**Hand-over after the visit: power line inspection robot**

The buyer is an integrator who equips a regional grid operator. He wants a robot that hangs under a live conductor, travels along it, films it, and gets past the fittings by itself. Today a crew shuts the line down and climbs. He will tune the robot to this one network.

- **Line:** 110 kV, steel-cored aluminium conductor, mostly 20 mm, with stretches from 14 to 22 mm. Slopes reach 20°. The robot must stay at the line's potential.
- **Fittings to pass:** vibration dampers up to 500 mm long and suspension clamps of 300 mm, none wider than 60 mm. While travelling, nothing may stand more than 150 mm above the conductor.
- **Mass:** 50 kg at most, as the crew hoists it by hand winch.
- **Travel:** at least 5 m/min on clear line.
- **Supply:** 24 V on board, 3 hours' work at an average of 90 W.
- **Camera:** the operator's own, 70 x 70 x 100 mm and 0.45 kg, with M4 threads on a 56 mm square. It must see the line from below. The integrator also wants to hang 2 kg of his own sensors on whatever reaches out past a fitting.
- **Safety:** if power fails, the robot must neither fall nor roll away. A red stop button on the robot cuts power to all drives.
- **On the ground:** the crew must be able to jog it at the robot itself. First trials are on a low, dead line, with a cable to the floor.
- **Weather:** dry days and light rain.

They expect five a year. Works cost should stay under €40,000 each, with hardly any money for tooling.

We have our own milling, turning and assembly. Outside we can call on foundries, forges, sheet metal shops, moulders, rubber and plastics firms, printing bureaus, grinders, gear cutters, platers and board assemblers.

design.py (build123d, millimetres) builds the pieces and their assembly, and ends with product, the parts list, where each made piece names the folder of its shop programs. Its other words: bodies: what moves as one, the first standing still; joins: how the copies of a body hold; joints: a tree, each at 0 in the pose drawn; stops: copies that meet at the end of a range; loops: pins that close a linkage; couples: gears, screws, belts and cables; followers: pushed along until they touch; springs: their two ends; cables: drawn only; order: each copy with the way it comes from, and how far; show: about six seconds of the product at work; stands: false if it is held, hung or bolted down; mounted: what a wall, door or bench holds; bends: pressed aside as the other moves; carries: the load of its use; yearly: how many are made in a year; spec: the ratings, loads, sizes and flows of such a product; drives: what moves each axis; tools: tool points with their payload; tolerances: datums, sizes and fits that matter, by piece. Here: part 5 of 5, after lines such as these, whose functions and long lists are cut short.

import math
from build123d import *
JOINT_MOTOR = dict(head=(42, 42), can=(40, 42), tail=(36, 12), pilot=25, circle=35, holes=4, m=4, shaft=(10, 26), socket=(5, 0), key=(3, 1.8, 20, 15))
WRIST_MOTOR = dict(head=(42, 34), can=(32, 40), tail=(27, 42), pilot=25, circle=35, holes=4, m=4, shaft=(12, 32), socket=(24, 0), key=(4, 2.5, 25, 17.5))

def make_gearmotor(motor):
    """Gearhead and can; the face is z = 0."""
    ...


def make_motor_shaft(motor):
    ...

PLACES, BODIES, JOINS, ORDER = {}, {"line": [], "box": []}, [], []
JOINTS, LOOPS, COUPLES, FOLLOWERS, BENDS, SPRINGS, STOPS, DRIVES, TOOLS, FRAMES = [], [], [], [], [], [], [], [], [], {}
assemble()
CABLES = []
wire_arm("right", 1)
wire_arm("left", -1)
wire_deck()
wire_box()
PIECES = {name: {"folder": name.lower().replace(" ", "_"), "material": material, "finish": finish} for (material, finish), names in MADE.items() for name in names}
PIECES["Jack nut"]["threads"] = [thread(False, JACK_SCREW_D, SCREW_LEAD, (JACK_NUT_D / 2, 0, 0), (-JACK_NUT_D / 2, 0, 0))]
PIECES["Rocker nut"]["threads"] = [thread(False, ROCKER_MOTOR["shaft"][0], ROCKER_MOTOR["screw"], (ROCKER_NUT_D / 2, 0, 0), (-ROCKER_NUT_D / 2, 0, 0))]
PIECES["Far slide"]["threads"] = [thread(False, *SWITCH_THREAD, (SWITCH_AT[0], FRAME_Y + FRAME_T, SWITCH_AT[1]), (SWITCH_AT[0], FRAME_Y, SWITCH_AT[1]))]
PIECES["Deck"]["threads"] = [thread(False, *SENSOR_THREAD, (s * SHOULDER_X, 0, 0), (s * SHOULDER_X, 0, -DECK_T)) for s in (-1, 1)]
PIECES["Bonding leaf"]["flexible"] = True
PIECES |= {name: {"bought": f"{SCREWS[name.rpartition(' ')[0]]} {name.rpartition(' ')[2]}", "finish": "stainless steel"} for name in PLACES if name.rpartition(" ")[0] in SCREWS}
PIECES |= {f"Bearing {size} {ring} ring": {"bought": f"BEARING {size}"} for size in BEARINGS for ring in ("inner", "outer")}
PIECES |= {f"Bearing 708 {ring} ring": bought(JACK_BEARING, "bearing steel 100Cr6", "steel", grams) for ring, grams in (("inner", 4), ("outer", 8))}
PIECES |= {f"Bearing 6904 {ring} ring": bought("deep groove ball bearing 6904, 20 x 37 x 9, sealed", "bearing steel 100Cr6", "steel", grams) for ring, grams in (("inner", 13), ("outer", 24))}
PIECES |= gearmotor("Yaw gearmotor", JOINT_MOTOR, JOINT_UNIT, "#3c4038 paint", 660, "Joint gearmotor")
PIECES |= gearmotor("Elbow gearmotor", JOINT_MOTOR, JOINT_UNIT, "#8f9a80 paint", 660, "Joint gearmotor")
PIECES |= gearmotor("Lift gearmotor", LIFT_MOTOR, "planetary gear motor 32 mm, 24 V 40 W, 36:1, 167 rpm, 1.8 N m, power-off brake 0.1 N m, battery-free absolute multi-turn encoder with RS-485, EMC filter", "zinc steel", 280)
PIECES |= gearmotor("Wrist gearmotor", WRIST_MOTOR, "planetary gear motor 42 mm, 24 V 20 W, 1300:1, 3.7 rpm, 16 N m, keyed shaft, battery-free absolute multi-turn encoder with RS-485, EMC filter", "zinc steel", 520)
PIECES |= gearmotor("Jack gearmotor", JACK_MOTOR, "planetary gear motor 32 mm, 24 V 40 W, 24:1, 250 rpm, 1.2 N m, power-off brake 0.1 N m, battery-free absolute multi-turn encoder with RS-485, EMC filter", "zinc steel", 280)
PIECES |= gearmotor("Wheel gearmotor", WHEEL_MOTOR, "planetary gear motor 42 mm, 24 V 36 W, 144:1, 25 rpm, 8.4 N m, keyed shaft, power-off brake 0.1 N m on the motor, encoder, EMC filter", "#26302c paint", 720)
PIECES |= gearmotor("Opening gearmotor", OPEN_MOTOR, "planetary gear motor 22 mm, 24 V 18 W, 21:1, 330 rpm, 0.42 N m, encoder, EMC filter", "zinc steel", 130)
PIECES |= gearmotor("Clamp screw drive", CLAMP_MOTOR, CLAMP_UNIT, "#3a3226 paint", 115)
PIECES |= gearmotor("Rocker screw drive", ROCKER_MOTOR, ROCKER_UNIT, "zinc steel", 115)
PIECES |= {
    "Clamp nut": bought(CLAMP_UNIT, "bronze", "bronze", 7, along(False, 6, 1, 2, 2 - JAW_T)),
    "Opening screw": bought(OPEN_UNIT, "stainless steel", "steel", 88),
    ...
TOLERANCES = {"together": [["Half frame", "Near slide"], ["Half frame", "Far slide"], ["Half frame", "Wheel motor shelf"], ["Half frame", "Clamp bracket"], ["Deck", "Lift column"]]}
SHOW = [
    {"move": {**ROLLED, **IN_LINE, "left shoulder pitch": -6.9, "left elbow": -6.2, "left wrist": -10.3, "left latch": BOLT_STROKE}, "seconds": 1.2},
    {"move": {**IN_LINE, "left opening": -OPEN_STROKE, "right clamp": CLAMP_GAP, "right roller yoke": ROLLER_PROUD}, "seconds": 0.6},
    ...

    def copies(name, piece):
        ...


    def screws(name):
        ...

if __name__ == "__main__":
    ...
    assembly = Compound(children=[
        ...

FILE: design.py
        *copies("Wrist gearmotor shaft", make_motor_shaft(WRIST_MOTOR)),  # Wrist gearmotor shaft
        *copies("Yaw gearmotor", make_gearmotor(JOINT_MOTOR)),  # Yaw gearmotor
        *screws("Button screw M3x6"),  # Button screw M3x6
        *screws("Button screw M4x10"),  # Button screw M4x10
        *screws("Button screw M4x12"),  # Button screw M4x12
        *screws("Button screw M4x14"),  # Button screw M4x14
        *screws("Button screw M4x18"),  # Button screw M4x18
        *screws("Button screw M4x8"),  # Button screw M4x8
        *screws("Button screw M5x10"),  # Button screw M5x10
        *screws("Button screw M5x6"),  # Button screw M5x6
        *screws("Button screw M5x8"),  # Button screw M5x8
        *screws("Button screw M6x12"),  # Button screw M6x12
        *screws("Button screw M6x16"),  # Button screw M6x16
        *screws("Button screw M8x16"),  # Button screw M8x16
        *screws("Cap screw M3x12"),  # Cap screw M3x12
        *screws("Cap screw M3x8"),  # Cap screw M3x8
        *screws("Cap screw M4x12"),  # Cap screw M4x12
        *screws("Cap screw M4x14"),  # Cap screw M4x14
        *screws("Cap screw M4x8"),  # Cap screw M4x8
        *screws("Cap screw M5x18"),  # Cap screw M5x18
        *screws("Cap screw M6x14"),  # Cap screw M6x14
        *screws("Cap screw M6x18"),  # Cap screw M6x18
        *screws("Countersunk screw M3x12"),  # Countersunk screw M3x12
        *screws("Countersunk screw M3x8"),  # Countersunk screw M3x8
        *screws("Countersunk screw M5x12"),  # Countersunk screw M5x12
        *screws("Countersunk screw M5x16"),  # Countersunk screw M5x16
        *screws("Countersunk screw M6x20"),  # Countersunk screw M6x20
        *screws("Set screw M4x4"),  # Set screw M4x4
        *screws("Set screw M4x6"),  # Set screw M4x6
    ])

product = {
    "name": "Three-arm power line inspection robot",
    "yearly": 5,
    "pieces": PIECES,
    "bodies": BODIES,
    "joins": JOINS,
    "joints": JOINTS,
    "loops": LOOPS,
    "couples": COUPLES,
    "followers": FOLLOWERS,
    "bends": BENDS,
    "springs": SPRINGS,
    "stops": STOPS,
    "drives": DRIVES,
    "tools": TOOLS,
    "cables": CABLES,
    "order": ORDER,
    "tolerances": TOLERANCES,
    "show": SHOW,
    "carries": [{"on": ["Deck-1"], "newtons": 400}],  # its own weight over again
    "stands": False,
    "mounted": ["Conductor-1"],
    "spec": {"grams": 41400, "volts": 24, "watts": 90, "run_hours": 3},
}
